**Background**
Survey and inspection crews need a folding coaxial octocopter: an electric drone with eight rotors in four stacked pairs. It carries laser scanners, camera gimbals and light cargo. One person drives it to site, unfolds it and flies it, often in rain.

**Goals**
- Carry 8 kg for 10 minutes, and fly at up to 60 km/h.
- Give at least 1.4 times the loaded weight in thrust on charged packs.
- Stay in the air without payload after either half of the power supply fails.
- Come down under a parachute at no more than 8 m/s with payload.
- Fold, unfold and change packs without tools. Arms lock by themselves on opening.
- Things laid on top of the folded craft must rest on its structure, not on its blades.

**Constraints**
- Take-off mass with payload: 25 kg at most, a limit set by flight rules.
- Ready to fly: within 2.0 m across the swept diagonal and 600 mm high. Folded: within a 650 mm square.
- Landing: 3 g on level ground, fully loaded.
- Payload: four M4 threads on a 75 mm square, screwed on from below, with 200 mm of height free under them. It takes 22.2 V at 2 A and data through a 4-pole M8 socket.
- Packs: the crews' own, 22.2 V, 16 Ah, 67 x 193 x 76 mm, 1.9 kg each.
- Forward stereo camera: 90 x 25 x 25 mm, with a clear view of 91 x 66 degrees.
- Volume: 50 a year.
- The maker has machining, sheet-metal and assembly shops. Its suppliers cast, forge, extrude, weld, form tube, mould plastics and rubber, thermoform, print in several polymers, cut foam and assemble electronics. None lays up composites.

---

## Loads at 25 kg

I size everything at the mass limit. Hover takes 25 x 9.81 = 245 N, or 61 N a pair. A rotor alone gives 60 N at most. A pair, working in each other's wash, gives about 100 N.

A 3 g landing puts 25 x 9.81 x 3 / 4 = 184 N on each of four legs.

## Where the pair sits and how the arm folds

| Choice | Taken | Alternative, and why it loses |
|---|---|---|
| Carrying a pair | Fork with two prongs 158 mm apart, motors facing each other | Motors back to back on one tube are lighter, but the propellers become the arm's top and bottom. Things laid on the folded craft would press on blades. |
| Fold axis | Upright pin | With a pin lying across the arm, folding up leaves the whole lift moment, 100 N x 0.364 m = 36 N m, to the latch. Folding down leaves the thin cover on top, to bear whatever is laid there. |
| Hinge place | 278 mm out | At 140 mm, a folded arm reaches about 450 mm from the centre along one side; the square allows 325. |
| Packs | Four | Three cannot be split evenly over two circuits. |

The rotors stand 1,284 mm apart across the diagonal, with 534 mm propellers. The arms swing 138 degrees clockwise, each along one side of the body. They must go in together, because each lies behind its neighbour.

## Getting lift through a joint that opens

The hinge leaf on the fork has two ears round a lug on the root knuckle. A 6 mm hardened pin runs in two flanged bronze bushes. Three disc springs press the flanges with 1.8 kN, for about 3 N m of friction, so a folded arm stays put.

Opposite the hinge, a sprung 8 mm bolt drops into a tapered eye in the leaf. The 1:4 taper draws the leaf onto a land and takes up tolerance. If the lock alone took the moment, over about 30 mm of height, the bolt would carry 1.2 kN. That is 25 MPa in shear. A ramp on the leaf lifts the bolt during opening. A finger frees it with a 6 mm push against 7 to 15 N.

The root tube is 25 x 1.5 mm. At its block the moment is 100 N x 0.504 m = 50 N m, which gives 82 MPa. A spring-pin hole in the stretched underside, 5 mm inside the block, raises this, so its fatigue has to be tested. The prongs have 1 mm walls: 60 N x 229 mm / 435 mm³ = 32 MPa at the fork.

## Leads across the fold

Power and signal leads run inside the root tube. They are gripped in the fork's spine and in a slider in the tube. Folding draws the slider 55 mm against a spring of 12 to 20 N, which pulls the leads back on opening. Flared bushes keep them off metal edges. Phase leads run in a closed duct inside each prong.

## Rotors: torque, blades and a tight gap

Direct drive needs no reducer. At 330 rpm/V a motor gives 0.029 N m an ampere. Hover needs about 0.9 N m and 31 A, against a rating of 1.0 N m. The 1.5 N m peak takes 52 A, within the 60 A controllers. Two 688 bearings carry each shaft. The one next to the mount locates it, and the other floats on a wave washer.

The upper blades' tips pass under the fork with about 20 mm of air at rest. Flapping closes this gap, so the blades are stiff glass-filled PBT, 4.4 mm thick out to the widest chord. The hub's floor is 5.5 mm thick to hold them away from the fork.

## Two circuits and the body round them

The lower packs feed the upper rotors, and the upper packs the lower rotors. On either circuit the four live rotors turn two each way, so yaw stays balanced.

Two 2 mm plates, 32 mm apart inside, hold the arm roots. The arm's moment becomes a pull and a push in them: 100 N x 0.525 m / 0.034 m = 1.5 kN. Parachute and power boards stand on the lower one. The packs lie in two tiers in a box below, with the payload on rubber dampers under its floor. Splayed legs carry two skids. The compass sits down one leg, 230 mm from the nearest battery lead.

## Making 50 a year

| Pieces | Material | Process, and what it asks |
|---|---|---|
| Centre, hub and payload plates | 6061 | Laser: flat, with clinched nuts or standoffs for threads |
| Knuckles, leaves, fork halves, propeller hubs | 7075 | Milling: inside corners to suit cutters |
| Root and leg blocks, motor mounts, tees | 6061 | Milling |
| Root tubes, prongs, legs, skids | 7075 | Sawn tube, cross-drilled; prong ends turned, leg tubes notched |
| Motor bases, bells, leg sockets, collars | 6061 | Turning, then milling or drilling |
| Hinge pins, lock pins, shafts | Stainless 420 | Turned, hardened, ground |
| Trays, panel, bulkhead, door | 5052 | Laser and brake: tabs and rivets, no welds |
| Canopy, hatch, belly, pods, liners, sliders | PA12 | Powder printing: no tooling for curved skins |
| Blades, 800 a year | PBT-GF30 | Moulding: one shape for each hand, gated at the root so that fibres run along the blade |
| Caps, grommets, cable grips | EPDM | Rubber moulding |
| Lock and cable springs | Stainless 304 | Coiled from spring wire |
| Pads; nose window | Foam; acrylic | Laser |
| Packing lid | 5052 | Laser: flat, with foam strips glued on |
| Circuit boards | FR4 | Etched, assembled, varnished |

Bought: wound stators and magnet rings, bearings, hinge bushes, springs other than the coiled lock and cable springs, speed controllers, packs, plugs, sensors, radios, computer, parachute and fasteners.

## Building and servicing

Drives, forks, arm roots, box and landing gear are built as groups. The roots go on the lower plate, and the upper plate closes over them. Belly, box and gear follow from below. Each fork is then led onto its lock and pinned, and its balanced drives are clamped on. The canopy follows, then packs and door.

For packs, two sprung plungers are pulled 4 mm and the rear door tilts out. Each leg unbolts at its collar.

## Check against the brief

The model does not have the fuses for each pack and speed controller or the folding camera boom. It is drawn ready to fly, and so without the packing lid.

| Target | Verdict |
|---|---|
| 8 kg for 10 minutes | To be tested; 64 Ah x 0.8 / 248 A = 12.4 minutes, with the motors' full current counted as drawn from the packs, which is on the safe side |
| 60 km/h | To be tested; see the blade gap below |
| Thrust 1.4 times weight | To be tested; 400 / 245 = 1.63 on charged packs |
| One circuit lost, no payload | To be tested; 240 N, or 191 N on sagging packs, against 17 kg x 9.81 = 167 N. Each live motor then gives 1.5 x 167 / 240 = 1.04 N m, over its 1.0 N m rating; how long it bears this has to be worked out |
| Parachute, 8 m/s | To be tested; 3.6 m² at a drag factor of 2.2 gives about 7 m/s |
| No tools for folding or packs; self-locking arms | Met; a finger frees each lock, plungers and plugs are pulled by hand, and a spring drops each bolt |
| Crews' packs, 67 x 193 x 76 mm | Size met: two take 134 mm of the 144 mm or more between the walls, and each 76 mm of 79 mm or more in height. The door's pads press on 30 mm handles, and the sockets take QS8 plugs. Question to the buyer: do the packs have both? If not, pads or sockets must change |
| Things laid on top rest on structure | Met with the packing lid. Things that span the folded arms rest on these anyway; blades lie 42 mm from the arm plane, prong axes 79 mm. Smaller things would reach canopy or blades, so each craft comes with a flat lid of 3 mm aluminium, 570 mm square with its corners cut by 100 mm. It weighs 2.5 kg and comes off for flight. Its 10 mm foam strips lie on the folded forks and motor mounts, and are cut out round the upper mounts' pinch lugs, which keep it from sliding. Under 30 kg in the middle it sinks about 0.0116 x 294 N x (450 mm)² / 177 N m = 4 mm, and the canopy lies 28 mm below it |
| 25 kg | To be weighed. The design mass of 14.6 kg gives 22.6 kg loaded; my tally of the pieces with leads gives just under 25 kg, without the fuses still to be added |
| 2.0 m swept diagonal | Met, 1,818 mm |
| 600 mm high | Met, 537 mm |
| 650 mm square folded | Met, about 555 mm over the blades and 570 mm over the packing lid |
| 3 g landing | To be tested; 102 MPa in the leg stub at its upper cross-hole, before stress concentration |
| Payload mounting, supply and 200 mm of height | Met; 226 mm free |
| Camera view | Missed; nose and window are clear of it, but the front propellers sweep through its sides from about 25 degrees off centre, and the vision computer is set to mask them. A clear view takes a folding boom that holds the camera about 250 mm further forward. Its hinge, its lock and its mass, for which hardly any is left, have to be worked out. Question to the buyer: is the masked view enough? |
| Rain | To be tested; bearings are sealed, motors drain and boards are varnished |

Trade-offs, and what they leave open:
- Aluminium instead of composite uses up nearly all the mass margin.
- I estimate the blade gap at 9 mm at 60 km/h, and under 4 mm in hard braking with fast pitch and roll. The flight controller is set to limit those rates until this is flown. If the gap proves smaller, the hub's floor must be thickened.
- The prongs' first bending mode, an estimated 70 to 78 Hz, lies near hover speed. Each rotor is therefore balanced to 2 g mm. A chipped blade undoes that; the stress it causes has to be worked out, and the prongs' walls thickened if need be, by enough to lift that mode well above hover speed.
- Sagging packs cut the thrust ratio to an estimated 1.3 to 1.5.
- With payload, one circuit cannot hold the craft up: 240 N against 245 N. The flight controller is therefore set to fire the parachute then or, below its lowest opening height, which has to be tested, to come straight down on the four live rotors. It tells a lost circuit by its voltage, and a loaded craft by its current in hover. On sagging packs the four live rotors give only about 240 x 1.3 / 1.63 = 191 N, so the craft drops hard, and people must keep clear of it whenever it flies loaded. This hazard stays open: either the rotors must give more thrust, or the buyer must agree to fly loaded without that reserve.
- The motors' continuous rating relies on cooling vents that are untested. Winding temperature in loaded hover has to be measured before release, and the vents enlarged if it is too high.
- There is no main contactor and no fuse for each motor. The packs' protection boards guard the circuits, and the plugs are the main switch. The crews' packs may lack such boards, so before release the craft needs fuses of its own for each pack and each speed controller. This need is missed. A pack's fuse must carry 4 x 31 = 124 A, its whole circuit in hover, in case the other pack drops out; a speed controller's must carry the 52 A peak. Both must break the short-circuit current of the crews' packs, which has to be found out. Their ratings and their places, close to the pack sockets and on the power boards, have to be worked out, and their mass must fit under the 25 kg.

design.py (build123d, millimetres) builds the pieces and their assembly, and ends with product, the parts list, where each made piece names the folder of its shop programs. Its other words: joins: how the copies of a body hold; cables: drawn only; order: each copy with the way it comes from, and how far; show: about six seconds of the product at work; carries: the load of its use; yearly: how many are made in a year; spec: the ratings, loads, sizes and flows of such a product; tools: tool points with their payload; balances: it walks, flies, swims or balances. Part 1 of 4:

FILE: design.py
"""Folding coaxial octocopter: eight rotors in four forks, four packs, parachute and four sensors."""
import functools
import math

from build123d import *

# Heights on the body count from the arm plane; the nose points to -y.

# ---- Layout
ARM_Z = 435
ROTOR_R = 1284 / 2
ARM_ANGLES = {"rear right": 45, "rear left": 135, "front left": 225, "front right": 315}
M3_CLEAR, M4_CLEAR, COUNTERSINK_D = 3.4, 4.5, 9.1
GLUE_PLAY, TUBE_PLAY, PRINT_PLAY = 0.1, 0.2, 0.3  # in the seat of a machined piece, a drawn tube and a printed piece
CLINCH_M3_HOLE = 4.2
DOWEL_D, DOWEL_WALL, DOWEL_SLOT = 3, 0.2, 0.12  # slotted spring pins ISO 8752 clock each tube in its seat; wall and slot are shares of the diameter

# ---- Centre frame
DECK = 16  # the plates' inner faces lie this far over and under the arm plane
PLATE_T = 2
PLATE_OUT = DECK + PLATE_T
PLATE_CORNER_R, PLATE_CORNER_W = 139, 44  # the tongues over the arm roots
LOWER_PLATE_X, LOWER_PLATE_FRONT, LOWER_PLATE_REAR = 123, -136, 126
UPPER_PLATE_X, UPPER_PLATE_FRONT, UPPER_PLATE_REAR = 110, -126, 112
ROOT_BLOCK_R, ROOT_BLOCK, ROOT_BLOCK_WAIST, ROOT_LUG_L = 117, (42, 37), 27.6, 10
ROOT_WINDOW, ROOT_GROOVE_H = (18, 21), 11
ROOT_SCREWS, ROOT_THREAD = (32, 29), 9
LEG_BLOCK_BOSS_D, LEG_BLOCK_HOLLOW, LEG_BLOCK_HOLLOW_R = 7.5, [(-0.5, 0), (7, -3.6), (12, 0), (7, 3.6)], 4.2
LEAD_DROP_X, LEAD_DROP = 48.5, (30, 8)  # slots in the upper plate for the signal leads

# ---- Arms
TUBE_D, ROOT_WALL, PRONG_WALL = 25, 1.5, 1
PRONG_END_D, PRONG_END_L = TUBE_D - 0.1, 36  # drawn tube strays by 0.1, so each prong is turned to size for the 25 H7 bore of its mount
ROOT_START, ROOT_L = 102, 164
ROOT_SEAT_L = ROOT_BLOCK_R + ROOT_BLOCK[0] / 2 - ROOT_START
HINGE_R = 274
HINGE_X, HINGE_Y, HINGE_PIN_D, HINGE_EAR_R, HINGE_LUG_H = 4, -23.5, 6, 7, 20
FOLD = 138
LEAF_T, LEAF_H = 7, 38
BUSH_OD, BUSH_L, BUSH_FLANGE_D, BUSH_FLANGE_T = 8, 6, 12, 1
HINGE_SEAT_Z, EAR_PLAY = HINGE_LUG_H / 2 + BUSH_FLANGE_T, 0.3  # the bushes' faces, and the room under the upper ear
DISC_SPRING, DISC_CONE, DISCS = (12.5, 6.2, 0.7), 0.1, 3  # DIN 2093 A, nested; the nut presses their 0.3 cone down to 0.1
DISC_STACK = DISCS * DISC_SPRING[2] + DISC_CONE
PIN_HEAD, PIN_SHANK_L, PIN_L, PIN_PLAY = (10, LEAF_H / 2 - HINGE_SEAT_Z), 31.5, 41, 0.04
PIN_KEY_D, PIN_KEY_Z, PIN_SLOT_DEPTH = 2, 16.5, 4.5  # a spring pin across the upper ear lies in the slot of the head
PIN_THREAD_D, PIN_RELIEF = 5, (3.8, 1.2)
KNUCKLE_L, KNUCKLE_AF, KNUCKLE_FLANGE_T = 64, 29, 6
FLUTE_X, FLUTE_DEPTH, FLUTE_CUTTER_D = (-59, -11), 0.7, 16
LAND_Y, LAND_RELIEF = 10, 0.3  # the open leaf touches the knuckle only on a land beside the lock
ROOT_DOWEL_RS, ROOT_DOWEL_L = (ROOT_BLOCK_R + ROOT_SCREWS[0] / 2, HINGE_R - 20), 4
KNUCKLE_BORE_L = ROOT_START + ROOT_L - HINGE_R + KNUCKLE_L
LEAF_SCREWS = (21, 27)  # across, high
LOCK_Y, LOCK_D, LOCK_PLAY, LOCK_BOSS_W, LOCK_EYE_W, LOCK_CORNER = 23, 8, 0.04, 13, 14, 4.5
LOCK_X, LOCK_EYE_Z, LOCK_EYE_SLOT = LOCK_BOSS_W / 2 - KNUCKLE_FLANGE_T, (-15, -8), 3.5  # the leaf's eye lies under the knuckle's boss
LOCK_BOSS_Z, LOCK_SEAT_Z = LOCK_EYE_Z[1] + 0.5, LEAF_H / 2 - 2  # the boss's underside, and the seat of its spring
LOCK_TRAVEL, LOCK_TAPER, LOCK_TAKE_UP, LOCK_EYE_HOLE_D = 6, 1 / 4, 0.7, 6.4  # the bolt's nose is as long as its travel, and may sink by the take-up as it beds in
LOCK_NOSE_Z, LOCK_NOSE_D = LOCK_BOSS_Z - LOCK_TRAVEL, LOCK_D - LOCK_PLAY - LOCK_TAPER * LOCK_TRAVEL
RAMP_ANGLE, RAMP_H, RAMP_TURN, RAMP_TAIL = 30, 6.5, 13, (-20, 22.5)  # the middle of the ramp lies this turn about the hinge ahead of the eye
RAMP_L = RAMP_H / math.tan(math.radians(RAMP_ANGLE))
LOCK_BUTTON, LOCK_NECK, LOCK_BOLT_L, LOCK_STEM = (11, 3.5), (3, 8), 15, (4, 21)  # diameters and lengths
LOCK_SPRING, LOCK_SPRING_BORE = (6.5, 0.7, 8, 20.5), 7  # outside, wire, coils, free length: 7 N locked and 15 N pressed
LOCK_SPRING_L = LOCK_SEAT_Z - LOCK_NOSE_Z - LOCK_BOLT_L
CLIP_D, CLIP_T, CLIP_GROOVE_D, CLIP_GROOVE_W = 7, 0.6, 3.2, 0.65  # E-clip DIN 6799 3.2
CABLE_WAY_D, CABLE_GRIP_T, POWER_LEAD_D, POWER_LEAD_AT, SIGNAL_LEAD_D, SIGNAL_LEAD_AT = 18, 6, 4, (2.6, 4.2), 2, 6.4
CABLE_BUSH_SEAT_D, CABLE_BUSH_BORE, CABLE_BUSH_FLARE, CABLE_BUSH_SINK = 24, 15.4, 10, 0.2
SLIDER_D, SLIDER_L, SLIDER_TRAVEL = TUBE_D - 2 * ROOT_WALL - 0.6, 14, 55
CABLE_SPRING = (20, 1.2, 18, 230)  # outside, wire, coils, free length: 12 N with the arm open and 20 N folded
CABLE_SPRING_L = HINGE_R - LEAF_T - ROOT_START - SLIDER_L
FORK_R = HINGE_R + LEAF_T
FORK_T, FORK_L, FORK_PRONG_H = 32, 132, 30
FORK_SHOULDER, FORK_THROAT, FORK_THROAT_H, FORK_HEEL = 52, 44, 50, 69
FORK_WALL, FORK_FLOOR, FORK_SPINE = 1, 0.9, 10
FORK_BOLTS, FORK_SADDLE_W, FORK_BOLT_SINK = (83, 125), 8, 1.8
PRONG_Z, PRONG_START, PRONG_L = 79, 77, 250
DUCT, DUCT_WALL, LINER_DISC_T, LINER_DISCS, BOLT_SLEEVE = (11, 4), 0.8, 1.2, 3, (5.2, 3.6)  # the duct's bore; a sleeve's outside and bore
ESC_AT, ESC_ANGLE, ESC_SIZE, ESC_HOLES, ESC_BOSS_H = (39.5, 48), 55, (38, 22, 11), 48, 9

# ---- Motors: z runs from the prong's axis toward the propeller
MOTOR_D, MOTOR_H = 63, 27.5
MOUNT_D, MOUNT_T, MOUNT_CHAMFER = 62, 1.6, 0.6
MOUNT_SOCKET_D, MOUNT_SOCKET, MOUNT_COLLAR_D, MOUNT_COLLAR_BLEND = 27.6, (-69, -32.5), 30, 3.5
MOUNT_DOWEL_X, MOUNT_DOWEL_L = -43, 28
MOUNT_RIDGE, MOUNT_RIB_T, MOUNT_RIB_H, MOUNT_RIB_Y = (-30, 22), 2, 6, (12, 24)
MOUNT_LUG_W, MOUNT_LUG_L, MOUNT_PINCH_Z, MOUNT_SLIT = 12, 10, -17.5, 1.2
MOUNT_SAW_D, MOUNT_SAW_END = 40, (-55, -29)
MOTOR_PCD, MOTOR_SCREW_SEAT = 32, -3
PHASE_LEAD_D, LEAD_HOLE_X, LEAD_HOLE_D, LEAD_Z, LEAD_WAY_L = 3.4, -24.2, 11, -6.5, 6
LEAD_POCKET, LEAD_POCKET_X, LEAD_POCKET_R, SCREW_ROOM_DEPTH = (15, 19, 8.5), -23, 5, 4.2
BASE_RIM_H, BASE_RIM_T, BASE_FLOOR, BASE_BOSS_D, BASE_HUB_H = 7.5, 1, 1.2, 6, 5.5
SPIGOT_D, SPIGOT_H, DRAIN_R, DRAIN_D, BELL_DRAIN_D = 20, 1.5, 26, 3, 2
TOWER_D, TOWER_PLAY, TOWER_H, TOWER_STEP_D = 20, 0.05, 21.5, 23
BEARING_D, BEARING_OD, BEARING_W, BEARING_RING_D, BEARING_LAND_D = 8, 16, 5, 13.6, 13  # bearing 688
BEARING_SEAT_D, FLOATING_SEAT_D = BEARING_OD - 0.015, BEARING_OD + 0.01  # N7 for the lower bearing, which locates the rotor; H7 for the upper one, which floats
BEARING_Z = (0.1, TOWER_H - BEARING_W)
PRELOAD_WASHER, PRELOAD_H = (15.6, 12.8, 0.2), 0.9  # wave washer under the floating ring, 1.9 free: 20 N, and 3 N more or less at the limits of the lengths
STATOR_D, STATOR_Z, STATOR_H, STATOR_SLOTS, COIL_RISE = 54, 10, 12, 24, 3
RING_D, RING_Z, RING_H, RING_T, MAGNET_T, MAGNETS, MAGNET_GAP = 60.6, 9.5, 13, 1.2, 1.7, 28, 2.2
BELL_SKIRT_Z, BELL_TOP_T, BELL_HUB_D, BELL_NOSE_D, BELL_GAP = 18.5, 1.3, 23, 10.4, 1
BELL_HUB_Z = STATOR_Z + STATOR_H + BELL_GAP  # the hub runs clear of the stator's core
VENTS, VENT_H, VENT_R, VENT_CUTTER_D = 10, 2.5, 37, 20  # slots in the bell's rim
SHAFT_HEAD_D, SHAFT_HEAD_H, SHAFT_PILOT_PLAY, SHAFT_PRESS, SHAFT_PRESS_L, SHAFT_THREAD, SHAFT_BORE = 10, 2, 0.04, 0.03, 5.5, 8, 4.2
SHAFT_FOOT = BEARING_Z[0] + 0.5  # short of the lower ring's face, so that the screw clamps rings, spacer and bell
BEARING_SPACER_BORE, BEARING_SPACER_L = BEARING_D + 0.1, BEARING_Z[1] - BEARING_Z[0] - BEARING_W

# ---- Propellers, 21 x 7 inch
PIVOT_R, PIVOT_D, HUB_W, HUB_FLOOR, HUB_SCREWS, HUB_PLATE_T = 22, 10, 24, 5.5, 16, 2
BLADE_ROOT_T, BLADE_WEB_T, BLADE_RIM_W, BLADE_RIM_RAMP = 7.5, 4.4, 2.4, 4
BLADE_SHANK, BLADE_LAND, BLADE_CAMBER, WAVE_GAP = 12, 0.9, 0.04, 0.6
HUB_H = HUB_FLOOR + BLADE_ROOT_T + WAVE_GAP
BLADE_FOLD = 91
BLADE_Z = MOTOR_H + HUB_FLOOR + BLADE_ROOT_T / 2
# The upper blades flap toward the fork in fast flight, so the section keeps the web's thickness out to the widest chord
BLADE_ROWS = [  # radius, leading edge, trailing edge, pitch angle, thickness
    (PIVOT_R + BLADE_SHANK, HUB_W / 2, -HUB_W / 2, 0, BLADE_WEB_T), (50, 12, -13.5, 9, BLADE_WEB_T), (68, 13, -21, 16, BLADE_WEB_T),
    (88, 13.5, -29.5, 16.5, BLADE_WEB_T), (110, 13.5, -33, 14.5, BLADE_WEB_T), (134, 13, -29.5, 12, 4.2), (160, 12, -24, 10, 3.8),
    (188, 11, -19.5, 8.5, 3.2), (218, 9.5, -17, 7.5, 2.7), (248, 7.5, -16, 6.5, 2.2)]
BLADE_TIP_ROWS = [BLADE_ROWS[-1], (257, -5, -17.5, 7, 1.7), (266, -19.5, -23, 8, 1.1)]

# ---- Landing gear: along a leg, sizes count from the skid's axis
LEG_D, LEG_WALL, LEG_SPLAY, LEG_Y = 20, 0.8, 15, 42
SKID_X, SKID_L, SKID_CAP_SHANK, SKID_CAP_HOLLOW = 199, 388, 12, (11, 4)
LEG_TOP = (ARM_Z - PLATE_OUT - LEG_D / 2) / math.cos(math.radians(LEG_SPLAY))
LEG_TOP_X = SKID_X - LEG_TOP * math.sin(math.radians(LEG_SPLAY))
TEE_T, TEE_L, TEE_H, TEE_UNDER, TEE_ROUND, TEE_CORNER, TEE_BOLTS = 24, 52, 42, 5, 10, 4.2, 36
LEG_SPAN, STUB_SPAN, COLLAR_SPAN = (12, 295), (296, 376), (262, 322)
COLLAR_D, COLLAR_BOLTS = 24, (272, 288)
SOCKET_D, SOCKET_START, SOCKET_BOLTS, SOCKET_HOLLOW, SOCKET_WAY_D = 24, 336, (344, 360), (19, 403), 9
SOCKET_BORE_D, SOCKET_THREAD = LEG_D + 0.15, 11.5
SOCKET_FLANGE_D, SOCKET_FLANGE_START, SOCKET_FLANGE_W, SOCKET_FLANGE_IN = 40, 410, 27, 12.5
SOCKET_HOLES, SOCKET_SCREWS = [(-8.5, 0), (14, 8), (14, -8)], (4, 3, 3)  # the inboard screw takes the pull of a landing
SOCKET_CLEAR = [{3: M3_CLEAR, 4: M4_CLEAR}[d] for d in SOCKET_SCREWS]
COMPASS, COMPASS_BEVEL, COMPASS_Z, COMPASS_WAY_X, COMPASS_WAY_D = (12, 7, 24), 2.5, 140, 3.5, 6  # in the front right leg
LEG_NOTCH, CARRIER_LEDGE = (4, 5), 1.5  # the notch's width and depth
SLEEVE_WALL, SLEEVE_FLANGE_D = 1, 9

# ---- Covers
WALL = 1.2
SHELL_W, SHELL_FRONT, SHELL_REAR, SHELL_CORNER = 258, -172, 143, 40
SHELL_FACE_R = {"front": 158, "rear": 147}  # the slanted faces that the arms pass
CROWN = [(-172, 32), (-150, 43), (-110, 58), (-60, 70), (0, 76), (45, 72), (80, 62), (112, 45), (143, 22)]
KNEE = 15  # the wall stands upright to this height
NOSE_Y, NOSE_W, NOSE_H = -180, 110, 36
WINDOW_W, WINDOW_H, WINDOW_T, BEZEL_W = 93, 27, 1.5, 4.5
HATCH = [(29, -149), (37, -110), (41.5, -68), (41.5, 118)]
SEAL_WEB, SEAL_LIP, SEAL_RISE = 2, 1.5, 1.5
BROW_RIB, BROW_RIB_D = ((85, -102, 45), (67, -149, 25)), 9
COLLAR_BOSS_D, COLLAR_BOSS_RISE, GROMMET_D, GROMMET_GROOVE_D, GROMMET_T = 52, 2.5, 44, 35, 3
GROMMET_BORE, GROMMET_HOLE_D = TUBE_D - 0.3, GROMMET_GROOVE_D - 1
CANOPY_SCREW_SIDE, CANOPY_SCREW_Z, CANOPY_SCREW_RISE = {"front": 60, "rear": 42}, 5.5, 1
BELLY_H, LIP_PLAY, BELLY_OPENING = 20, 0.7, (112, -110, 123.5)  # the opening's side
CHIN_W, CHIN_Y, CHIN_Z = 174, (-138, -112), -42
SONAR_POD_W, SONAR_POD_Y, SONAR_POD_Z = 64, -176, -29
BELLY_SCREWS = [(-20, -130), (20, -130)]
POD_ROWS = [(-24, 112, 130, 165, 63, 40), (-40, 114, 132, 167, 63, 40), (-68, 118, 124, 137, 60, 48)]  # z; x inside, at the bend, outside; y inside, outside
POD_SCREW_X, POD_SCREW_Y, POD_CABLE_D = 117, 18, 4.6

# ---- Battery box
SHEET_T, SHEET_R, TRAY_CORNER = 1, 2, 6
BOX_W, BOX_FRONT, BOX_REAR = 148, -104, 139
SHELF_Z, BOX_BOTTOM, BOX_TOP, PANEL_TOP = -102, -182, -86, -95
UPPER_TRAY_Y, TRAY_FLANGE_W, TRAY_FLANGE_L = (-102.8, 133), 15, 136
TRAY_SCREWS = [(x, y) for x in (-65.5, 65.5) for y in (-50, -18, 18, 50)]  # close to the walls
SHELF_WINDOW, SHELF_WINDOWS, FLOOR_WINDOW_W, FLOOR_WINDOW_X = (40, 72), (67, 88), 40, 28
BOX_WINDOW_L, BOX_WINDOW_R, BOX_WINDOW_YS = 36, 6, [-56 + 49 * k for k in range(4)]
UPPER_WINDOWS, LOWER_WINDOWS = [(-57, -31), (-84, -69)], [(-137, -107), (-167, -149)]  # over and under the pads
DOOR_WINDOWS, DOOR_WINDOW_Z = [(0, 40), (-54, 16), (54, 16)], (-168, -86)  # place and width
RIVET_Z, RIVET_YS, PANEL_RIVET_ZS = -92, (-96, -32, 32, 105), (-111, -139, -167)
FLANGE_W, RIVET_EDGE = 13, 6  # of front panel and bulkhead
TAB_PITCH, TAB_W, TAB_PLAY = 60, 20, (0.2, 0.4)  # tabs carry the sideways load from floor to panel, shelf and bulkhead; the play is along and across a slot
BULKHEAD_Y, BULKHEAD_RIVET_ZS, BULKHEAD_TAB_L = -94.5, (-32, -80), 1.5
BULKHEAD_LID, BULKHEAD_SCREWS = (110, 19), [(-48, -82), (48, -82)]  # its top flange
POST_AT, POST_D = (55, -98.7), 8
DOOR_Y, DOOR_TOP, DOOR_FLANGE, DOOR_PLAY, DOOR_TAB_X, DOOR_TAB_W, DOOR_TILT = 135, -26, 22, 0.3, 40, 20, 20
LATCH_AT, LATCH_HOLE_D, LATCH_PIN_D, LATCH_TRAVEL, LATCH_KNOB = (123, -58), 8, 6, 4, (13, 15)
PACK_SIZE, PACK_PLAY = (67, 193, 76), 0.1
HANDLE, HANDLE_Z, HANDLE_BAR = (10, 30, 52), 30, 5  # on each pack's rear face
PACK_FRONT = BULKHEAD_Y + SHEET_T
PACK_X = PACK_SIZE[0] / 2 + PACK_PLAY
PAD_L, PAD_W, PAD_RAMP, PAD_SQUEEZE = 130, 6, (20, 1.5), 0.5
FRONT_PAD, DOOR_PAD = (100, 14, 10), (14, 130, 6)
PAYLOAD_HOLES, PAYLOAD_BAR, PAYLOAD_ARM_W, DAMPER_PITCH = 75, 16, 20, (120, 100)
PAYLOAD_POST_D, PAYLOAD_POST_L = 7.1, 20  # self-clinching M4 standoffs
DAMPER_D, DAMPER_GROOVE_D, DAMPER_CUSHION, DAMPER_STUD_L, DAMPER_WASHER_T = 16, 10, 7, 25, 1.2
DAMPER_H = 2 * DAMPER_CUSHION + PLATE_T

# ---- Electrics
POWER_BOARD, POWER_BOARD_Y, POWER_BOARD_HOLES = (84, 48, 2), 80, (76, 40)
STANDOFF_M, STANDOFF_PITCH, STANDOFF_H, STANDOFF_STUD, STANDOFF_AF, STANDOFF_DEPTH = 3, 0.5, 5, 6, 5.5, 3.5
PACK_PADS = [(-24, 0), (-15, 0), (24, 0), (15, 0)]  # minus and plus of each pack
PACK_LEAD_D, PACK_PAD_HOLE = 5, 5.2  # 8 AWG
ESC_PADS = [(side * x, y) for side in (1, -1) for x, y in ((31, -12), (31, -19), (22, -12), (22, -19))]  # minus and plus, near arm then far arm
POWER_PLUG, PAYLOAD_PLUG = (0, 19), (-3.5, 11.8)
CONTROLLER, CONTROLLER_Y, CONTROLLER_HOLES, CONTROLLER_DAMPER_H = (76, 56, 1.6), -86, (68, 48), 8
CONTROLLER_PLUGS = {"arm rear right": (24, 22), "arm rear left": (-24, 22), "arm front left": (-24, -22), "arm front right": (24, -22),
                    "power front": (8, -22), "power rear": (8, 22), "parachute": (-6.5, 22), "switch": (-8, -22),
                    "receiver": (33, 13), "link": (33, 0), "laser": (33, -13), "computer": (-33, 13), "flow": (-33, 0), "sonar": (-33, -13), "compass": (23, -2)}
SOCKET_XS, SOCKET_Y, QS8, QS8_POLES, QS8_HOLES, QS8_UNDER, QS8_GRIP = (-48, -16, 16, 48), 120, (13, 26), 12, 21, 5, 24
PARACHUTE, PARACHUTE_HOLES, PARACHUTE_BAG_W = (72, 104), (60, 92), 78
PARACHUTE_BAG = [(-52, PLATE_OUT + 0.5), (106, PLATE_OUT + 0.5), (106, 42), (80, 56), (45, 66), (-52, 66)]  # y, z
PAYLOAD_SOCKET_AT, PAYLOAD_SOCKET_D, PAYLOAD_SOCKET_L, PAYLOAD_SOCKET_NUT = (-36, -125), 10, 12, (12, 2.5)
MODULE_X, MODULE_HOLES = 80, 60
CAMERA, CAMERA_HOLES, CAMERA_FEET = (90, 25, 25), 45, (68, -120)
CAMERA_BACK = NOSE_Y + WALL + 1.4 + CAMERA[1]
SONAR, SONAR_Z, FLOW, FLOW_Y, LASER, LASER_AT = (52, 12, 16), -17, (20, 16, 8), -150, (42, 15, 16), (54, -125)
RADIO, RADIO_X = (24, 50, 14), 140
SWITCH_Z, SWITCH_D, SWITCH_L, SWITCH_PITCH, SWITCH_NUT = -10.5, 12, 14, 0.75, (14, 2)

MIN = (Align.CENTER, Align.CENTER, Align.MIN)
MAX = (Align.CENTER, Align.CENTER, Align.MAX)
FLIP, ALONG_X = Rot(180, 0, 0), Rot(0, 90, 0)


def on_arm(angle, r, side=0):
    """The place that lies r out along an arm and side to its left."""
    c, s = math.cos(math.radians(angle)), math.sin(math.radians(angle))
    return r * c - side * s, r * s + side * c


def both_sides(points):
    return [*points, *[(-x, y) for x, y in reversed(points)]]


def grid(size, at=(0, 0)):
    return [(at[0] + i * size[0] / 2, at[1] + j * size[1] / 2) for i in (-1, 1) for j in (-1, 1)]


def end_of(angle):
    return "rear" if angle < 180 else "front"


def bore(plane, d, depth):
    """A hole in the piece being built, from the plane's origin against its normal."""
    return plane.location * Solid.make_cylinder(d / 2, depth, Plane.XY.offset(-depth))


ROOT_HOLES = [on_arm(a, *place) for a in ARM_ANGLES.values() for place in grid(ROOT_SCREWS, (ROOT_BLOCK_R, 0))]
LEG_FEET = [(s, s * y) for s in (1, -1) for y in (LEG_Y, -LEG_Y)]
LEG_HOLES = [[(s * (LEG_TOP_X + dx), y + s * dy) for s, y in LEG_FEET] for dx, dy in SOCKET_HOLES]
COMPASS_WAY = (LEG_TOP_X + COMPASS_WAY_X, -LEG_Y)
STANDOFF_HOLES = [p for s in (-1, 1) for p in grid(POWER_BOARD_HOLES, (0, s * POWER_BOARD_Y))]
QS8_SCREWS = [(x + s * QS8_HOLES / 2, SOCKET_Y) for x in SOCKET_XS for s in (-1, 1)]
POD_SCREWS = [(s * POD_SCREW_X, y) for s in (1, -1) for y in (POD_SCREW_Y, -POD_SCREW_Y)]
POD_CABLES = [(s * POD_SCREW_X, 0) for s in (1, -1)]
POSTS = [(s * POST_AT[0], POST_AT[1]) for s in (-1, 1)]
CONTROLLER_FEET = grid(CONTROLLER_HOLES, (0, CONTROLLER_Y))
MODULE_SCREWS = grid((2 * MODULE_X, MODULE_HOLES))
CAMERA_SCREWS = [(s * CAMERA_FEET[0] / 2, CAMERA_FEET[1]) for s in (-1, 1)]
UPPER_PLATE_NUTS = CONTROLLER_FEET + MODULE_SCREWS + CAMERA_SCREWS
MOTOR_HOLES = [on_arm(a, MOTOR_PCD / 2) for a in (45, 135, 225, 315)]
DRAIN_HOLES = [on_arm(a, DRAIN_R) for a in (0, 90, 270)]
BELL_DRAINS = [on_arm(a, DRAIN_R) for a in (90, 210, 330)]
ESC_SCREWS = [tuple(Vector(ESC_AT) + Vector(on_arm(ESC_ANGLE, s * ESC_HOLES / 2)))[:2] for s in (-1, 1)]


# ======== Centre frame
def plate_outline(half, front, rear):
    tongue = lambda angle: [on_arm(angle, PLATE_CORNER_R, s * PLATE_CORNER_W / 2) for s in (-1, 1)]
    with BuildSketch() as outline:
        Polygon(*both_sides([(50, front), *tongue(315), (half, -58), (half, 58), *tongue(45), (60, rear)]), align=None)
        fillet(outline.vertices(), 4)
    return outline.sketch


def make_lower_plate():
    """The floor of the electronics bay: parachute, belly and sockets cover its openings."""
    with BuildPart() as plate:
        extrude(plate_outline(LOWER_PLATE_X, LOWER_PLATE_FRONT, LOWER_PLATE_REAR), PLATE_T)
        with BuildSketch():
            RectangleRounded(56, 72, 8)
            with Locations((0, -116)):
                SlotOverall(96, 12)
            with Locations(*[(x, SOCKET_Y) for x in SOCKET_XS]):
                Rectangle(QS8[0] + 0.6, QS8[1] + 0.6)
            with Locations(*POD_CABLES):
                Circle(POD_CABLE_D / 2 + 1.4)
        extrude(amount=PLATE_T, mode=Mode.SUBTRACT)
        for places, d in (*zip(LEG_HOLES, SOCKET_CLEAR), ([COMPASS_WAY], COMPASS_WAY_D)):
            with Locations(*places):
                Hole(d / 2)
        with Locations(*TRAY_SCREWS, *BULKHEAD_SCREWS, *POD_SCREWS, *BELLY_SCREWS, *POSTS, *QS8_SCREWS):
            Hole(M3_CLEAR / 2)
        with Locations(*ROOT_HOLES, *grid(PARACHUTE_HOLES)):
            Hole(M4_CLEAR / 2)
        with Locations(*STANDOFF_HOLES):
            Hole(CLINCH_M3_HOLE / 2)
    return plate.part


def make_upper_plate():
    with BuildPart() as plate:
        extrude(plate_outline(UPPER_PLATE_X, UPPER_PLATE_FRONT, UPPER_PLATE_REAR), PLATE_T)
        with BuildSketch():
            RectangleRounded(PARACHUTE[0] + 3, PARACHUTE[1] + 3, 6)
            with Locations((0, POWER_BOARD_Y + 2)):
                RectangleRounded(76, 38, 8)
            with Locations((0, CONTROLLER_Y)):
                RectangleRounded(54, 40, 8)
            with Locations((MODULE_X - 2, 0), (2 - MODULE_X, 0)):
                RectangleRounded(42, 48, 5)
            with Locations((LEAD_DROP_X, 0), (-LEAD_DROP_X, 0)):
                SlotOverall(*LEAD_DROP, rotation=90)
            with Locations(*POSTS):  # a driver reaches the box's screws through the windows and these holes
                Circle(6)
            with Locations(*BULKHEAD_SCREWS, *[(x, y) for x, y in TRAY_SCREWS if abs(y) > MODULE_HOLES / 2]):
                Circle(4)
        extrude(amount=PLATE_T, mode=Mode.SUBTRACT)
        for places, d in (*zip(LEG_HOLES, SOCKET_CLEAR), ([COMPASS_WAY], COMPASS_WAY_D)):
            with Locations(*places):
                Hole(d / 2)
        with Locations(*ROOT_HOLES):
            Hole(M4_CLEAR / 2)
        with Locations(*UPPER_PLATE_NUTS):
            Hole(CLINCH_M3_HOLE / 2)
    return plate.part


ROOT_WINDOW_X, ROOT_DOWEL_X = ROOT_BLOCK[0] / 2 - ROOT_LUG_L - ROOT_WINDOW[0] / 2, ROOT_DOWEL_RS[0] - ROOT_BLOCK_R


def make_root_block():
    """Bonded and pinned on the root tube and screwed to both plates, which take the arm's moment as a pull and a push. The tube comes from +x."""
    with BuildPart() as block:
        with BuildSketch():
            Rectangle(*ROOT_BLOCK)
            with GridLocations(0, ROOT_BLOCK_WAIST + 20, 1, 2):
                RectangleRounded(ROOT_BLOCK[0] - 2 * ROOT_LUG_L, 20, 4.2, mode=Mode.SUBTRACT)
            with Locations((ROOT_WINDOW_X, 0)):
                RectangleRounded(*ROOT_WINDOW, 4.2, mode=Mode.SUBTRACT)
        extrude(amount=DECK, both=True)
        with GridLocations(0, ROOT_BLOCK_WAIST + 20, 1, 2):
            Box(ROOT_BLOCK[0], 20, ROOT_GROOVE_H, mode=Mode.SUBTRACT)
        mouth = Plane((ROOT_BLOCK[0] / 2, 0, 0), z_dir=(1, 0, 0))
        with Locations(mouth):
            CounterSinkHole((TUBE_D + TUBE_PLAY) / 2, TUBE_D / 2 + 0.5, ROOT_SEAT_L, 90)
        add([bore(mouth, CABLE_BUSH_SEAT_D, ROOT_BLOCK[0]), bore(Plane((ROOT_DOWEL_X, 0, -DECK), z_dir=(0, 0, -1)), DOWEL_D, DECK)], mode=Mode.SUBTRACT)
        add([bore(Plane((x, y, side * DECK), z_dir=(0, 0, side)), 4, ROOT_THREAD) for x, y in grid(ROOT_SCREWS) for side in (1, -1)], mode=Mode.SUBTRACT)
    return block.part


def tube(d, wall, length, holes=(), dowels=()):
    """A length of tube on z = 0, with cross holes along x; each dowel's hole is its height and its depth from +x."""
    with BuildPart() as piece:
        Cylinder(d / 2, length, align=MIN)
        Hole(d / 2 - wall)
        for z, size, depth in [(z, 3.2, d) for z in holes] + [(z, DOWEL_D, depth) for z, depth in dowels]:
            add(bore(Plane((d / 2 + 1, 0, z), z_dir=(1, 0, 0)), size, depth + 2), mode=Mode.SUBTRACT)
    return piece.part


def make_leg_block():
    """Stands between the plates over a leg's socket, so that both plates take the leg's moment."""
    with BuildPart() as block:
        with BuildSketch():
            Polygon(*reversed(SOCKET_HOLES), align=None)
            offset(amount=LEG_BLOCK_BOSS_D / 2)
        extrude(amount=2 * DECK)
        with BuildSketch():
            Polygon(*LEG_BLOCK_HOLLOW, align=None)
            offset(amount=LEG_BLOCK_HOLLOW_R)
        extrude(amount=2 * DECK, mode=Mode.SUBTRACT)
        for place, d in zip(SOCKET_HOLES, SOCKET_CLEAR):
            with Locations(place):
                Hole(d / 2)
    return block.part


def make_compass_sleeve():
    """Lines the compass lead's holes in both plates; its flange lies on z = 0."""
    with BuildPart() as sleeve:
        Cylinder(SLEEVE_FLANGE_D / 2, SLEEVE_WALL, align=MIN)
        Cylinder((COMPASS_WAY_D - PRINT_PLAY) / 2, 2 * PLATE_OUT - PRINT_PLAY, align=MAX)
        Hole((COMPASS_WAY_D - PRINT_PLAY) / 2 - SLEEVE_WALL)
    return sleeve.part


# ======== Arms: x runs outward, z up
ROOT_DOWELS = [(r - ROOT_START, ROOT_WALL) for r in ROOT_DOWEL_RS]


def make_root_tube():
    return tube(TUBE_D, ROOT_WALL, ROOT_L, dowels=ROOT_DOWELS)


# The pin's guide, whose floor stops it when pressed; the spring's room; the stem's hole
LOCK_BORES = [(LOCK_D, LOCK_BOLT_L), (LOCK_SPRING_BORE, LOCK_SEAT_Z - LOCK_BOSS_Z), (LOCK_STEM[0] + 0.2, LEAF_H / 2 - LOCK_BOSS_Z)]
LOCK_ARC_R, LOCK_ARC_START = math.hypot(LOCK_X - HINGE_X, LOCK_Y - HINGE_Y), math.degrees(math.atan2(LOCK_Y - HINGE_Y, LOCK_X - HINGE_X))
RAMP = Pos(HINGE_X, HINGE_Y, LOCK_EYE_Z[1]) * Rot(0, 0, LOCK_ARC_START + RAMP_TURN) * Pos(LOCK_ARC_R, 0, 0)  # x runs away from the hinge, and y down the ramp
PIN_KEY = Plane((HINGE_X - HINGE_EAR_R, HINGE_Y, PIN_KEY_Z), x_dir=(0, 1, 0), z_dir=(-1, 0, 0))
FLUTE_AT = (KNUCKLE_AF + FLUTE_CUTTER_D) / 2 - FLUTE_DEPTH


def taper_d(z):
    """The diameter of the seated bolt's nose, and of its seat, at a height."""
    return LOCK_NOSE_D + LOCK_TAPER * (z - LOCK_NOSE_Z)


def make_root_knuckle():
    reach = -HINGE_Y - FORK_T / 2
    nose = [on_arm(90 - FOLD, reach, -along) for along in (1.5, 9)]  # the flat that stops the folded arm
    back = -HINGE_X - KNUCKLE_FLANGE_T
    with BuildPart() as knuckle:
        with BuildSketch(Plane.YZ) as flange:
            Rectangle(FORK_T, LEAF_H)
            Rectangle(-HINGE_Y, HINGE_LUG_H, align=(Align.MAX, Align.CENTER))
            with Locations((0, LEAF_H / 2)):
                Rectangle(LOCK_Y, LEAF_H / 2 - LOCK_BOSS_Z, align=(Align.MIN, Align.MAX))
            fillet([v for v in flange.vertices() if abs(v.X + FORK_T / 2) < 0.1 and abs(v.Y) < LEAF_H / 2 - 1], 2.1)
        extrude(amount=-KNUCKLE_FLANGE_T)
        with BuildSketch(Plane.XY.offset(LOCK_BOSS_Z)) as boss:
            with Locations((LOCK_X, LOCK_Y)):
                Rectangle(LOCK_BOSS_W, LOCK_BOSS_W)
            fillet([v for v in boss.vertices() if v.X > LOCK_X or v.Y > LOCK_Y], LOCK_CORNER)
        extrude(amount=LEAF_H / 2 - LOCK_BOSS_Z)
        with BuildSketch(Plane.YZ):
            RegularPolygon(KNUCKLE_AF / 2, 8, major_radius=False, rotation=22.5)
        extrude(amount=-KNUCKLE_L)
        with BuildSketch():
            with Locations((HINGE_X, HINGE_Y)):
                Circle(HINGE_EAR_R)
                Polygon((-HINGE_X, reach), (back, reach), (back, -4), nose[1], nose[0], on_arm(115 - FOLD, HINGE_EAR_R), (0, HINGE_EAR_R), (-HINGE_X, HINGE_EAR_R), align=None)
        extrude(amount=HINGE_LUG_H / 2, both=True)
        with Locations((0, LAND_Y, 0)):
            Box(LAND_RELIEF, LAND_Y - HINGE_Y - HINGE_EAR_R, LEAF_H, align=(Align.MAX, Align.MAX, Align.CENTER), mode=Mode.SUBTRACT)
        with BuildSketch(Plane.YZ.offset(FLUTE_X[0])):
            with PolarLocations(FLUTE_AT, 4, start_angle=45):
                Circle(FLUTE_CUTTER_D / 2)
        extrude(amount=FLUTE_X[1] - FLUTE_X[0], mode=Mode.SUBTRACT)
        mouth = Plane((-KNUCKLE_L, 0, 0), z_dir=(-1, 0, 0))
        with Locations(mouth):
            CounterSinkHole((TUBE_D + TUBE_PLAY) / 2, TUBE_D / 2 + 0.5, KNUCKLE_BORE_L, 90)
        add([bore(mouth, CABLE_BUSH_SEAT_D, KNUCKLE_L), bore(Plane((ROOT_DOWEL_RS[1] - HINGE_R, 0, -KNUCKLE_AF / 2), z_dir=(0, 0, -1)), DOWEL_D, KNUCKLE_AF / 2)], mode=Mode.SUBTRACT)
        under_boss = Plane((LOCK_X, LOCK_Y, LOCK_BOSS_Z), z_dir=(0, 0, -1))
        add([bore(under_boss, d, depth) for d, depth in LOCK_BORES], mode=Mode.SUBTRACT)
        with Locations((HINGE_X, HINGE_Y)):
            Hole(BUSH_OD / 2)
    return knuckle.part


def make_hinge_leaf():
    """As the arm is opened, the ramp on the eye's tail lifts the lock's bolt, which drops into its tapered seat only when the arm is home."""
    (under, top), inner = LOCK_EYE_Z, LOCK_Y - LOCK_BOSS_W / 2
    back, outer = LOCK_EYE_W - KNUCKLE_FLANGE_T, inner + LOCK_EYE_W
    with BuildPart() as leaf:
        with BuildSketch(Plane.XY.offset(under)) as eye:
            Polygon((back, inner), (back, outer), (-KNUCKLE_FLANGE_T, outer), RAMP_TAIL, (RAMP_TAIL[0], inner), align=None)
            fillet(eye.vertices().group_by(Axis.Y)[-1], LOCK_CORNER)
            Rectangle(LEAF_T, LOCK_Y, align=(Align.MIN, Align.MIN))
            with Locations((LOCK_X, LOCK_Y)):
                Circle(LOCK_EYE_HOLE_D / 2, mode=Mode.SUBTRACT)
            with BuildLine():  # the pin's neck leaves the eye on an arc about the hinge
                neck_way = CenterArc((HINGE_X, HINGE_Y), LOCK_ARC_R, LOCK_ARC_START, 2 * RAMP_TURN)
            trace(neck_way, LOCK_EYE_SLOT, mode=Mode.SUBTRACT)
        extrude(amount=top - under)
        with BuildSketch(Plane(RAMP * Plane.YZ.location)):
            Polygon((-RAMP_L / 2, 0), (RAMP_L / 2, -RAMP_H), (RAMP_L / 2, under - top), (RAMP_L, under - top), (RAMP_L, 0), align=None)
        extrude(amount=LOCK_EYE_W, both=True, mode=Mode.SUBTRACT)
        with Locations((LOCK_X, LOCK_Y, under)):
            Cone(taper_d(under) / 2, taper_d(top) / 2, top - under, align=MIN, mode=Mode.SUBTRACT)
        Box(LEAF_T, FORK_T, LEAF_H, align=(Align.MIN, Align.CENTER, Align.CENTER))
        for side, play, hole in ((-1, 0, HINGE_PIN_D), (1, EAR_PLAY, PIN_HEAD[0])):
            with BuildSketch(Plane.XY.offset(side * LEAF_H / 2)):
                with Locations((0, HINGE_Y)):
                    Rectangle(LEAF_T, -HINGE_Y - FORK_T / 2, align=(Align.MIN, Align.MIN))
                with Locations((HINGE_X, HINGE_Y)):
                    Circle(HINGE_EAR_R)
                    Polygon(*both_sides([on_arm(25, HINGE_EAR_R), (HINGE_X, HINGE_EAR_R)]), align=None)
                    Circle(hole / 2, mode=Mode.SUBTRACT)
            extrude(amount=-side * (LEAF_H / 2 - HINGE_SEAT_Z - play))
        with Locations(*[Plane((0, y, z), z_dir=(-1, 0, 0)) for y, z in grid(LEAF_SCREWS)]):
            CounterSinkHole(M4_CLEAR / 2, COUNTERSINK_D / 2, LEAF_T, 90)  # ISO 10642 M4
        add([bore(Plane((0, 0, 0), z_dir=(-1, 0, 0)), CABLE_BUSH_SEAT_D, LEAF_T), bore(PIN_KEY, PIN_KEY_D, 2 * HINGE_EAR_R)], mode=Mode.SUBTRACT)
    return leaf.part


def make_hinge_pin():
    """Its head slides in the upper ear and stands on the upper bush, at z = 0. Disc springs under the lower ear pull it down with 1.8 kN:
    on the two dry bronze flanges that gives 3 N m, which keeps a folded arm where it is put. The key in its slot turns it with the leaf,
    so that folding puts no torque on the nut, and keeps it in even without the nut."""
    with BuildPart() as pin:
        Cylinder((PIN_HEAD[0] - PIN_PLAY) / 2, PIN_HEAD[1], align=MIN)
        Cylinder((HINGE_PIN_D - PIN_PLAY) / 2, PIN_SHANK_L, align=MAX)
        Cylinder(PIN_THREAD_D / 2, PIN_L, align=MAX)
        rims = pin.edges().filter_by(GeomType.CIRCLE).sort_by(Axis.Z)
        chamfer([rims[0], rims[-1]], 0.5)
        with Locations((0, 0, -PIN_SHANK_L - PIN_RELIEF[1])):
            add(washer(HINGE_PIN_D, *PIN_RELIEF), mode=Mode.SUBTRACT)
        with Locations((0, 0, PIN_HEAD[1])):
            Box(PIN_HEAD[0], PIN_KEY_D, PIN_SLOT_DEPTH, align=MAX, mode=Mode.SUBTRACT)
    return pin.part


LOCK_CLIP_Z = LEAF_H / 2 + LOCK_TAKE_UP - LOCK_NOSE_Z


def make_lock_pin():
    """Its bolt stands on z = 0 and takes the arm's pull in shear. The nose's taper holds itself, and draws the leaf onto the knuckle's land:
    an eye that lies 0.15 off leaves the bolt 1.2 higher, and still 4.3 deep. A finger on the button lifts the neck into the eye, whose slot lets it out.
    The E-clip keeps the pin in while the arm is folded; over the last 21 degrees of opening the stem stands high until the bolt has dropped."""
    with BuildPart() as pin:
        Cone(LOCK_NOSE_D / 2, (LOCK_D - LOCK_PLAY) / 2, LOCK_TRAVEL, align=MIN)
        chamfer(pin.edges().filter_by(GeomType.CIRCLE).sort_by(Axis.Z)[0], 0.3)
        with Locations((0, 0, LOCK_TRAVEL)):
            Cylinder((LOCK_D - LOCK_PLAY) / 2, LOCK_BOLT_L - LOCK_TRAVEL, align=MIN)
        Cylinder(LOCK_NECK[0] / 2, LOCK_NECK[1], align=MAX)
        with Locations((0, 0, -LOCK_NECK[1])):
            Cylinder(LOCK_BUTTON[0] / 2, LOCK_BUTTON[1], align=MAX)
        chamfer(pin.edges().filter_by(GeomType.CIRCLE).sort_by(Axis.Z)[0], 1.5)
        with Locations((0, 0, LOCK_BOLT_L)):
            Cylinder(LOCK_STEM[0] / 2, LOCK_STEM[1], align=MIN)
        chamfer(pin.edges().filter_by(GeomType.CIRCLE).sort_by(Axis.Z)[-1], 0.4)
        with Locations((0, 0, LOCK_CLIP_Z + CLIP_T - CLIP_GROOVE_W)):
            add(washer(LOCK_D, CLIP_GROOVE_D, CLIP_GROOVE_W), mode=Mode.SUBTRACT)
    return pin.part


def make_lock_spring():
    return tube(*LOCK_SPRING[:2], LOCK_SPRING_L)


def make_cable_bush():
    """Two face each other across the hinge, flush in knuckle and leaf, and one lines the root block: the leads bend over their flared mouths, at z = 0, and touch no metal edge."""
    inner, outer, length = CABLE_BUSH_BORE / 2, (CABLE_BUSH_SEAT_D - PRINT_PLAY) / 2, LEAF_T - CABLE_BUSH_SINK
    lip = inner + CABLE_BUSH_FLARE - math.sqrt(CABLE_BUSH_FLARE ** 2 - length ** 2)
    with BuildPart() as bush:
        with BuildSketch(Plane.XZ) as section:
            with BuildLine():
                Polyline((lip, 0), (outer, 0), (outer, length), (inner, length))
                RadiusArc((inner, length), (lip, 0), -CABLE_BUSH_FLARE)
            make_face()
            fillet(section.vertices().sort_by(Axis.X)[:2], 1)
        revolve(axis=Axis.Z)
    return bush.part


def make_cable_slider():
    """Runs in the root tube with a grip on the leads. Folding draws it outward against its spring, which keeps the leads taut across the hinge
    and pulls them back as the arm is opened."""
    with BuildPart() as slider:
        add(washer(SLIDER_D, CABLE_BUSH_BORE, SLIDER_L))
        add(bore(Plane((0, 0, 0), z_dir=(0, 0, -1)), CABLE_WAY_D, CABLE_GRIP_T), mode=Mode.SUBTRACT)
        chamfer(slider.edges().filter_by(GeomType.CIRCLE).group_by(SortBy.RADIUS)[-1], 0.4)
    return slider.part


def make_cable_spring():
    return tube(*CABLE_SPRING[:2], CABLE_SPRING_L)


def make_cable_grip():
    """One is squeezed into the slider and one into the fork's spine: they hold the leads on either side of the hinge, and keep the rain out."""
    with BuildPart() as grip:
        with BuildSketch():
            Circle(CABLE_WAY_D / 2 + 0.5)
            with GridLocations(2 * POWER_LEAD_AT[0], 2 * POWER_LEAD_AT[1], 2, 2):
                Circle(POWER_LEAD_D / 2, mode=Mode.SUBTRACT)
            with GridLocations(2 * SIGNAL_LEAD_AT, 0, 2, 1):
                Circle(SIGNAL_LEAD_D / 2, mode=Mode.SUBTRACT)
        extrude(amount=CABLE_GRIP_T)
    return grip.part


def fork_outline(inset=0):
    top, under = PRONG_Z + FORK_PRONG_H / 2, PRONG_Z - FORK_PRONG_H / 2
    half = [(0, LEAF_H / 2), (FORK_SHOULDER, top), (FORK_L, top), (FORK_L, under), (FORK_HEEL, under), (FORK_THROAT, FORK_THROAT_H / 2)]
    with BuildSketch() as outline:
        Polygon(*[(x, -y) for x, y in half], *reversed(half), align=None)
        if inset:
            offset(amount=-inset, kind=Kind.INTERSECTION)
        else:
            fillet([v for v in outline.vertices() if 1 < v.X < FORK_L - 1], 6)
    return outline.sketch


def make_fork_half():
    """Two make a fork. It lies open side up with the parting on z = 0; y is the fork's height."""
    half = FORK_T / 2
    with BuildPart() as fork:
        extrude(fork_outline(), -half)
        with BuildSketch() as room:
            add(fork_outline(FORK_WALL))
            Rectangle(2 * FORK_SPINE, LEAF_H, mode=Mode.SUBTRACT)
            with Locations((FORK_BOLTS[0], 0)):
                Rectangle(FORK_SADDLE_W, 300, mode=Mode.SUBTRACT)
            with Locations((FORK_BOLTS[1] - FORK_SADDLE_W / 2, 0)):
                Rectangle(20, 300, align=(Align.MIN, Align.CENTER), mode=Mode.SUBTRACT)
            fillet([v for v in room.vertices() if abs(v.X - FORK_SPINE) > 0.1], 3.2)
            with Locations(*ESC_SCREWS):
                Circle(3.5, mode=Mode.SUBTRACT)
        extrude(amount=FORK_FLOOR - half, mode=Mode.SUBTRACT)
        with Locations(*[(x, y, FORK_FLOOR + ESC_BOSS_H - half) for x, y in ESC_SCREWS]):
            Cylinder(3.6, half, align=MIN, mode=Mode.SUBTRACT)
            Hole(3 / 2, 7)
        add(bore(Plane((0, 0, 0), z_dir=(-1, 0, 0)), CABLE_WAY_D, FORK_SPINE + 1), mode=Mode.SUBTRACT)
        for side in (-1, 1):
            add(bore(Plane((FORK_L, side * PRONG_Z, 0), z_dir=(1, 0, 0)), TUBE_D + TUBE_PLAY, FORK_L - PRONG_START + 1), mode=Mode.SUBTRACT)
            add(bore(Plane((0, side * LEAF_SCREWS[1] / 2, -LEAF_SCREWS[0] / 2), z_dir=(-1, 0, 0)), 4, FORK_SPINE + 1), mode=Mode.SUBTRACT)
        with Locations(*[Plane((x, PRONG_Z, -half), z_dir=(0, 0, -1)) for x in FORK_BOLTS]):
            CounterBoreHole(3.2 / 2, 6.2 / 2, FORK_BOLT_SINK, half)
        with Locations(*[(x, -PRONG_Z) for x in FORK_BOLTS]):
            Hole(3 / 2)
    return fork.part


PRONG_DOWELS = [(ROTOR_R + MOUNT_DOWEL_X - FORK_R - PRONG_START, TUBE_D)]


PRONG_BOLTS = [x - PRONG_START for x in FORK_BOLTS]


def make_prong_tube():
    with BuildPart() as prong:
        add(tube(TUBE_D, PRONG_WALL, PRONG_L, PRONG_BOLTS, PRONG_DOWELS))
        with Locations((0, 0, PRONG_L - PRONG_END_L)):
            add(washer(TUBE_D + 1, PRONG_END_D, PRONG_END_L), mode=Mode.SUBTRACT)
        chamfer(prong.edges().filter_by(GeomType.CIRCLE).group_by(Axis.Z)[-1].sort_by(SortBy.RADIUS)[-1], 0.3)
    return prong.part


def bolt_sleeves(d, heights):
    """Sleeves for cross bolts along x, cut to a round of the diameter d."""
    with BuildPart() as sleeves:
        add([bore(Plane((d, 0, z), z_dir=(1, 0, 0)), BOLT_SLEEVE[0], 2 * d) for z in heights])
        Cylinder(d / 2, 2 * PRONG_L, mode=Mode.INTERSECT)
    return sleeves.part

def make_prong_liner():
    """A closed duct for the three phase leads, from the fork to the mount. Its flange lies against the prong's end, at z = 0; the fork's bolts pass its sleeves and clock it,
    and its discs keep it 2.2 clear of the mount's spring pin"""
    d, length, outside = TUBE_D - 2 * PRONG_WALL - 2 * PRINT_PLAY, PRONG_L - PRINT_PLAY, [size + 2 * DUCT_WALL for size in DUCT]
    pitch = (length - LINER_DISC_T - PRONG_BOLTS[1]) / LINER_DISCS
    with BuildPart() as liner:
        Cylinder(TUBE_D / 2, LINER_DISC_T, align=MAX)
        with Locations(*[(0, 0, z - LINER_DISC_T / 2) for z in PRONG_BOLTS], *[(0, 0, PRONG_BOLTS[1] + pitch * (k + 1)) for k in range(LINER_DISCS)]):
            Cylinder(d / 2, LINER_DISC_T, align=MIN)
        add(bolt_sleeves(d, PRONG_BOLTS))
        with BuildSketch():
            with Locations((0, -LEAD_Z)):
                SlotOverall(*outside)
        extrude(amount=length)
        with BuildSketch(Plane.XY.offset(-LINER_DISC_T)):  # the duct's bore, and windows in the discs
            with Locations((0, -LEAD_Z)):
                SlotOverall(*DUCT)
            with Locations((0, LEAD_Z)):
                SlotOverall(*outside)
        extrude(amount=PRONG_L + LINER_DISC_T, mode=Mode.SUBTRACT)
        mouths = liner.edges().group_by(Axis.Z)
        fillet([e for e in mouths[0] + mouths[-1] if 0 < e.center().Y < TUBE_D / 2 - 2 and abs(e.center().X) < DUCT[0]], DUCT_WALL / 2)
        add([bore(Plane((d, 0, z), z_dir=(1, 0, 0)), BOLT_SLEEVE[1], 2 * d) for z in PRONG_BOLTS], mode=Mode.SUBTRACT)
    return liner.part


MOUNT_BORE_END = FORK_R + PRONG_START + PRONG_L - ROTOR_R
MOUNT_PINCH_X = MOUNT_SOCKET[0] + MOUNT_LUG_L / 2
SPIGOT_GROOVE = (SPIGOT_D + 0.05, BEARING_OD - 0.4, SPIGOT_H + 0.3)


def make_motor_mount():
    """The motor stands on z = 0; the prong comes from -x."""
    radius = MOUNT_SOCKET_D / 2
    with BuildPart() as mount:
        with BuildSketch(Plane.YZ.offset(MOUNT_SOCKET[0])):
            Circle(radius)
        extrude(amount=MOUNT_RIDGE[1] - MOUNT_SOCKET[0])
        with BuildSketch(Plane.XZ):
            Polygon((MOUNT_RIDGE[0], -radius), (MOUNT_RIDGE[0], -radius - 1), (MOUNT_RIDGE[1], -radius - 1), (MOUNT_RIDGE[1], -MOUNT_T), align=None)
            with Locations((MOUNT_SOCKET[1], 0)):
                Rectangle(MOUNT_D, MOUNT_D, align=(Align.MIN, Align.MIN))
        extrude(amount=MOUNT_D, both=True, mode=Mode.SUBTRACT)
        with Locations(Plane.YZ.offset(MOUNT_SOCKET[0] + MOUNT_LUG_L)):
            Cylinder(MOUNT_COLLAR_D / 2, MOUNT_LUG_L, align=MAX)
            Cone(MOUNT_COLLAR_D / 2, radius, MOUNT_COLLAR_BLEND, align=MIN)
        with BuildPart() as disc:
            Cylinder(MOUNT_D / 2, MOUNT_T, align=MAX)
            chamfer(disc.edges().sort_by(Axis.Z)[0], MOUNT_CHAMFER)
        with BuildSketch(Plane.YZ):
            Polygon(*both_sides([(MOUNT_RIB_Y[0], -MOUNT_RIB_H), (MOUNT_RIB_Y[1], -MOUNT_T)]), align=None)
        extrude(amount=MOUNT_RIB_T / 2, both=True)
        with BuildSketch(Plane.XZ):
            with Locations((MOUNT_PINCH_X, MOUNT_PINCH_Z / 2)):
                SlotCenterToCenter(-MOUNT_PINCH_Z, MOUNT_LUG_L, rotation=90)
        extrude(amount=MOUNT_LUG_W / 2, both=True)
        with Locations(Plane((MOUNT_SOCKET[0], 0, 0), z_dir=(-1, 0, 0))):
            CounterSinkHole(TUBE_D / 2, TUBE_D / 2 + 0.5, MOUNT_BORE_END - MOUNT_SOCKET[0], 90)
        with BuildSketch(Plane.XZ):
            with Locations((MOUNT_SAW_END[0] - 20, MOUNT_SAW_END[1])):
                SlotCenterToCenter(40, MOUNT_SAW_D)
        extrude(amount=MOUNT_SLIT / 2, both=True, mode=Mode.SUBTRACT)
        pinch = Plane((MOUNT_PINCH_X, MOUNT_LUG_W / 2, MOUNT_PINCH_Z), z_dir=(0, 1, 0))
        add([bore(pinch, M3_CLEAR, MOUNT_LUG_W / 2), bore(pinch, 3, MOUNT_LUG_W), bore(Plane((MOUNT_DOWEL_X, TUBE_D, 0), z_dir=(0, 1, 0)), DOWEL_D, 2 * TUBE_D)], mode=Mode.SUBTRACT)
        # a groove for the motor's spigot leaves a land, which backs the outer ring of the lower bearing; room for the shaft screw, and the way of the leads
        with Locations(FLIP):
            add(washer(*SPIGOT_GROOVE), mode=Mode.SUBTRACT)
        add(bore(Plane.XY, BEARING_RING_D, SCREW_ROOM_DEPTH), mode=Mode.SUBTRACT)
        with BuildSketch():
            with Locations((LEAD_POCKET_X, 0)):
                RectangleRounded(*LEAD_POCKET[:2], LEAD_POCKET_R)
        extrude(amount=-LEAD_POCKET[2], mode=Mode.SUBTRACT)
        add(bore(Plane((MOUNT_BORE_END, 0, LEAD_Z), z_dir=(-1, 0, 0)), LEAD_HOLE_D, LEAD_WAY_L), mode=Mode.SUBTRACT)
        with Locations(*[Plane((x, y, MOTOR_SCREW_SEAT - 10), z_dir=(0, 0, -1)) for x, y in MOTOR_HOLES]):
            CounterBoreHole(M3_CLEAR / 2, 6.5 / 2, 10, 20)
        with Locations(*DRAIN_HOLES):
            Hole(DRAIN_D / 2)
    return mount.part


# ======== Motors
def make_motor_base():
    with BuildPart() as base:
        Cylinder(MOTOR_D / 2, BASE_RIM_H, align=MIN)
        with Locations((0, 0, BASE_FLOOR)):
            Cylinder(MOTOR_D / 2 - BASE_RIM_T, BASE_RIM_H, align=MIN, mode=Mode.SUBTRACT)
        with BuildSketch() as hub:
            Circle(TOWER_STEP_D / 2 + 0.5)
            for angle in (45, 135):
                SlotCenterToCenter(MOTOR_PCD, BASE_BOSS_D, rotation=angle)
            fillet([v for v in hub.vertices() if abs(v.X * v.Y) > 1 and math.hypot(v.X, v.Y) < MOTOR_PCD / 2], 3.2)
        extrude(amount=BASE_HUB_H)
        Cylinder(TOWER_STEP_D / 2, STATOR_Z, align=MIN)
        Cylinder((TOWER_D - TOWER_PLAY) / 2, TOWER_H, align=MIN)
        Cylinder(SPIGOT_D / 2, SPIGOT_H, align=MAX)
        with Locations((0, 0, TOWER_H)):
            CounterBoreHole(BEARING_LAND_D / 2, FLOATING_SEAT_D / 2, BEARING_W + PRELOAD_H)
        add(bore(Plane((0, 0, -SPIGOT_H), z_dir=(0, 0, -1)), BEARING_SEAT_D, SPIGOT_H + BEARING_Z[0] + BEARING_W), mode=Mode.SUBTRACT)
        rims = base.edges().filter_by(GeomType.CIRCLE).group_by(Axis.Z)
        chamfer(rims[0] + rims[-1], 0.3)
        with Locations(*MOTOR_HOLES):
            Hole(3 / 2)
        with Locations(*DRAIN_HOLES):
            Hole(DRAIN_D / 2)
        with Locations((LEAD_HOLE_X, 0)):
            Hole(LEAD_HOLE_D / 2)
    return base.part


def make_motor_bell():
    """The webs between its vents are a fan: air enters over the base's rim, passes between the coils and is flung out."""
    with BuildPart() as bell:
        with Locations((0, 0, BELL_SKIRT_Z)):
            Cylinder(MOTOR_D / 2, MOTOR_H - BELL_SKIRT_Z, align=MIN)
        chamfer(bell.edges().sort_by(Axis.Z)[-1], 1)
        under = Plane((0, 0, BELL_SKIRT_Z), z_dir=(0, 0, -1))
        add([bore(under, RING_D + GLUE_PLAY, RING_Z + RING_H - BELL_SKIRT_Z), bore(under, RING_D - 2 * RING_T, MOTOR_H - BELL_TOP_T - BELL_SKIRT_Z)], mode=Mode.SUBTRACT)
        with Locations((0, 0, MOTOR_H)):
            Cylinder(BELL_HUB_D / 2, MOTOR_H - BELL_HUB_Z, align=MAX)
            Cylinder(BELL_NOSE_D / 2, MOTOR_H - TOWER_H, align=MAX)
            CounterSinkHole(BEARING_D / 2, BEARING_D / 2 + 0.3, counter_sink_angle=90)
            with GridLocations(0, HUB_SCREWS, 1, 2):
                Hole(3 / 2)
        with Locations((0, 0, MOTOR_H - BELL_TOP_T)), PolarLocations(VENT_R, VENTS):
            Cylinder(VENT_CUTTER_D / 2, VENT_H, align=MAX, mode=Mode.SUBTRACT)
        with Locations(*BELL_DRAINS):  # the upper motors hang with their bells open to the rain
            Hole(BELL_DRAIN_D / 2)
    return bell.part
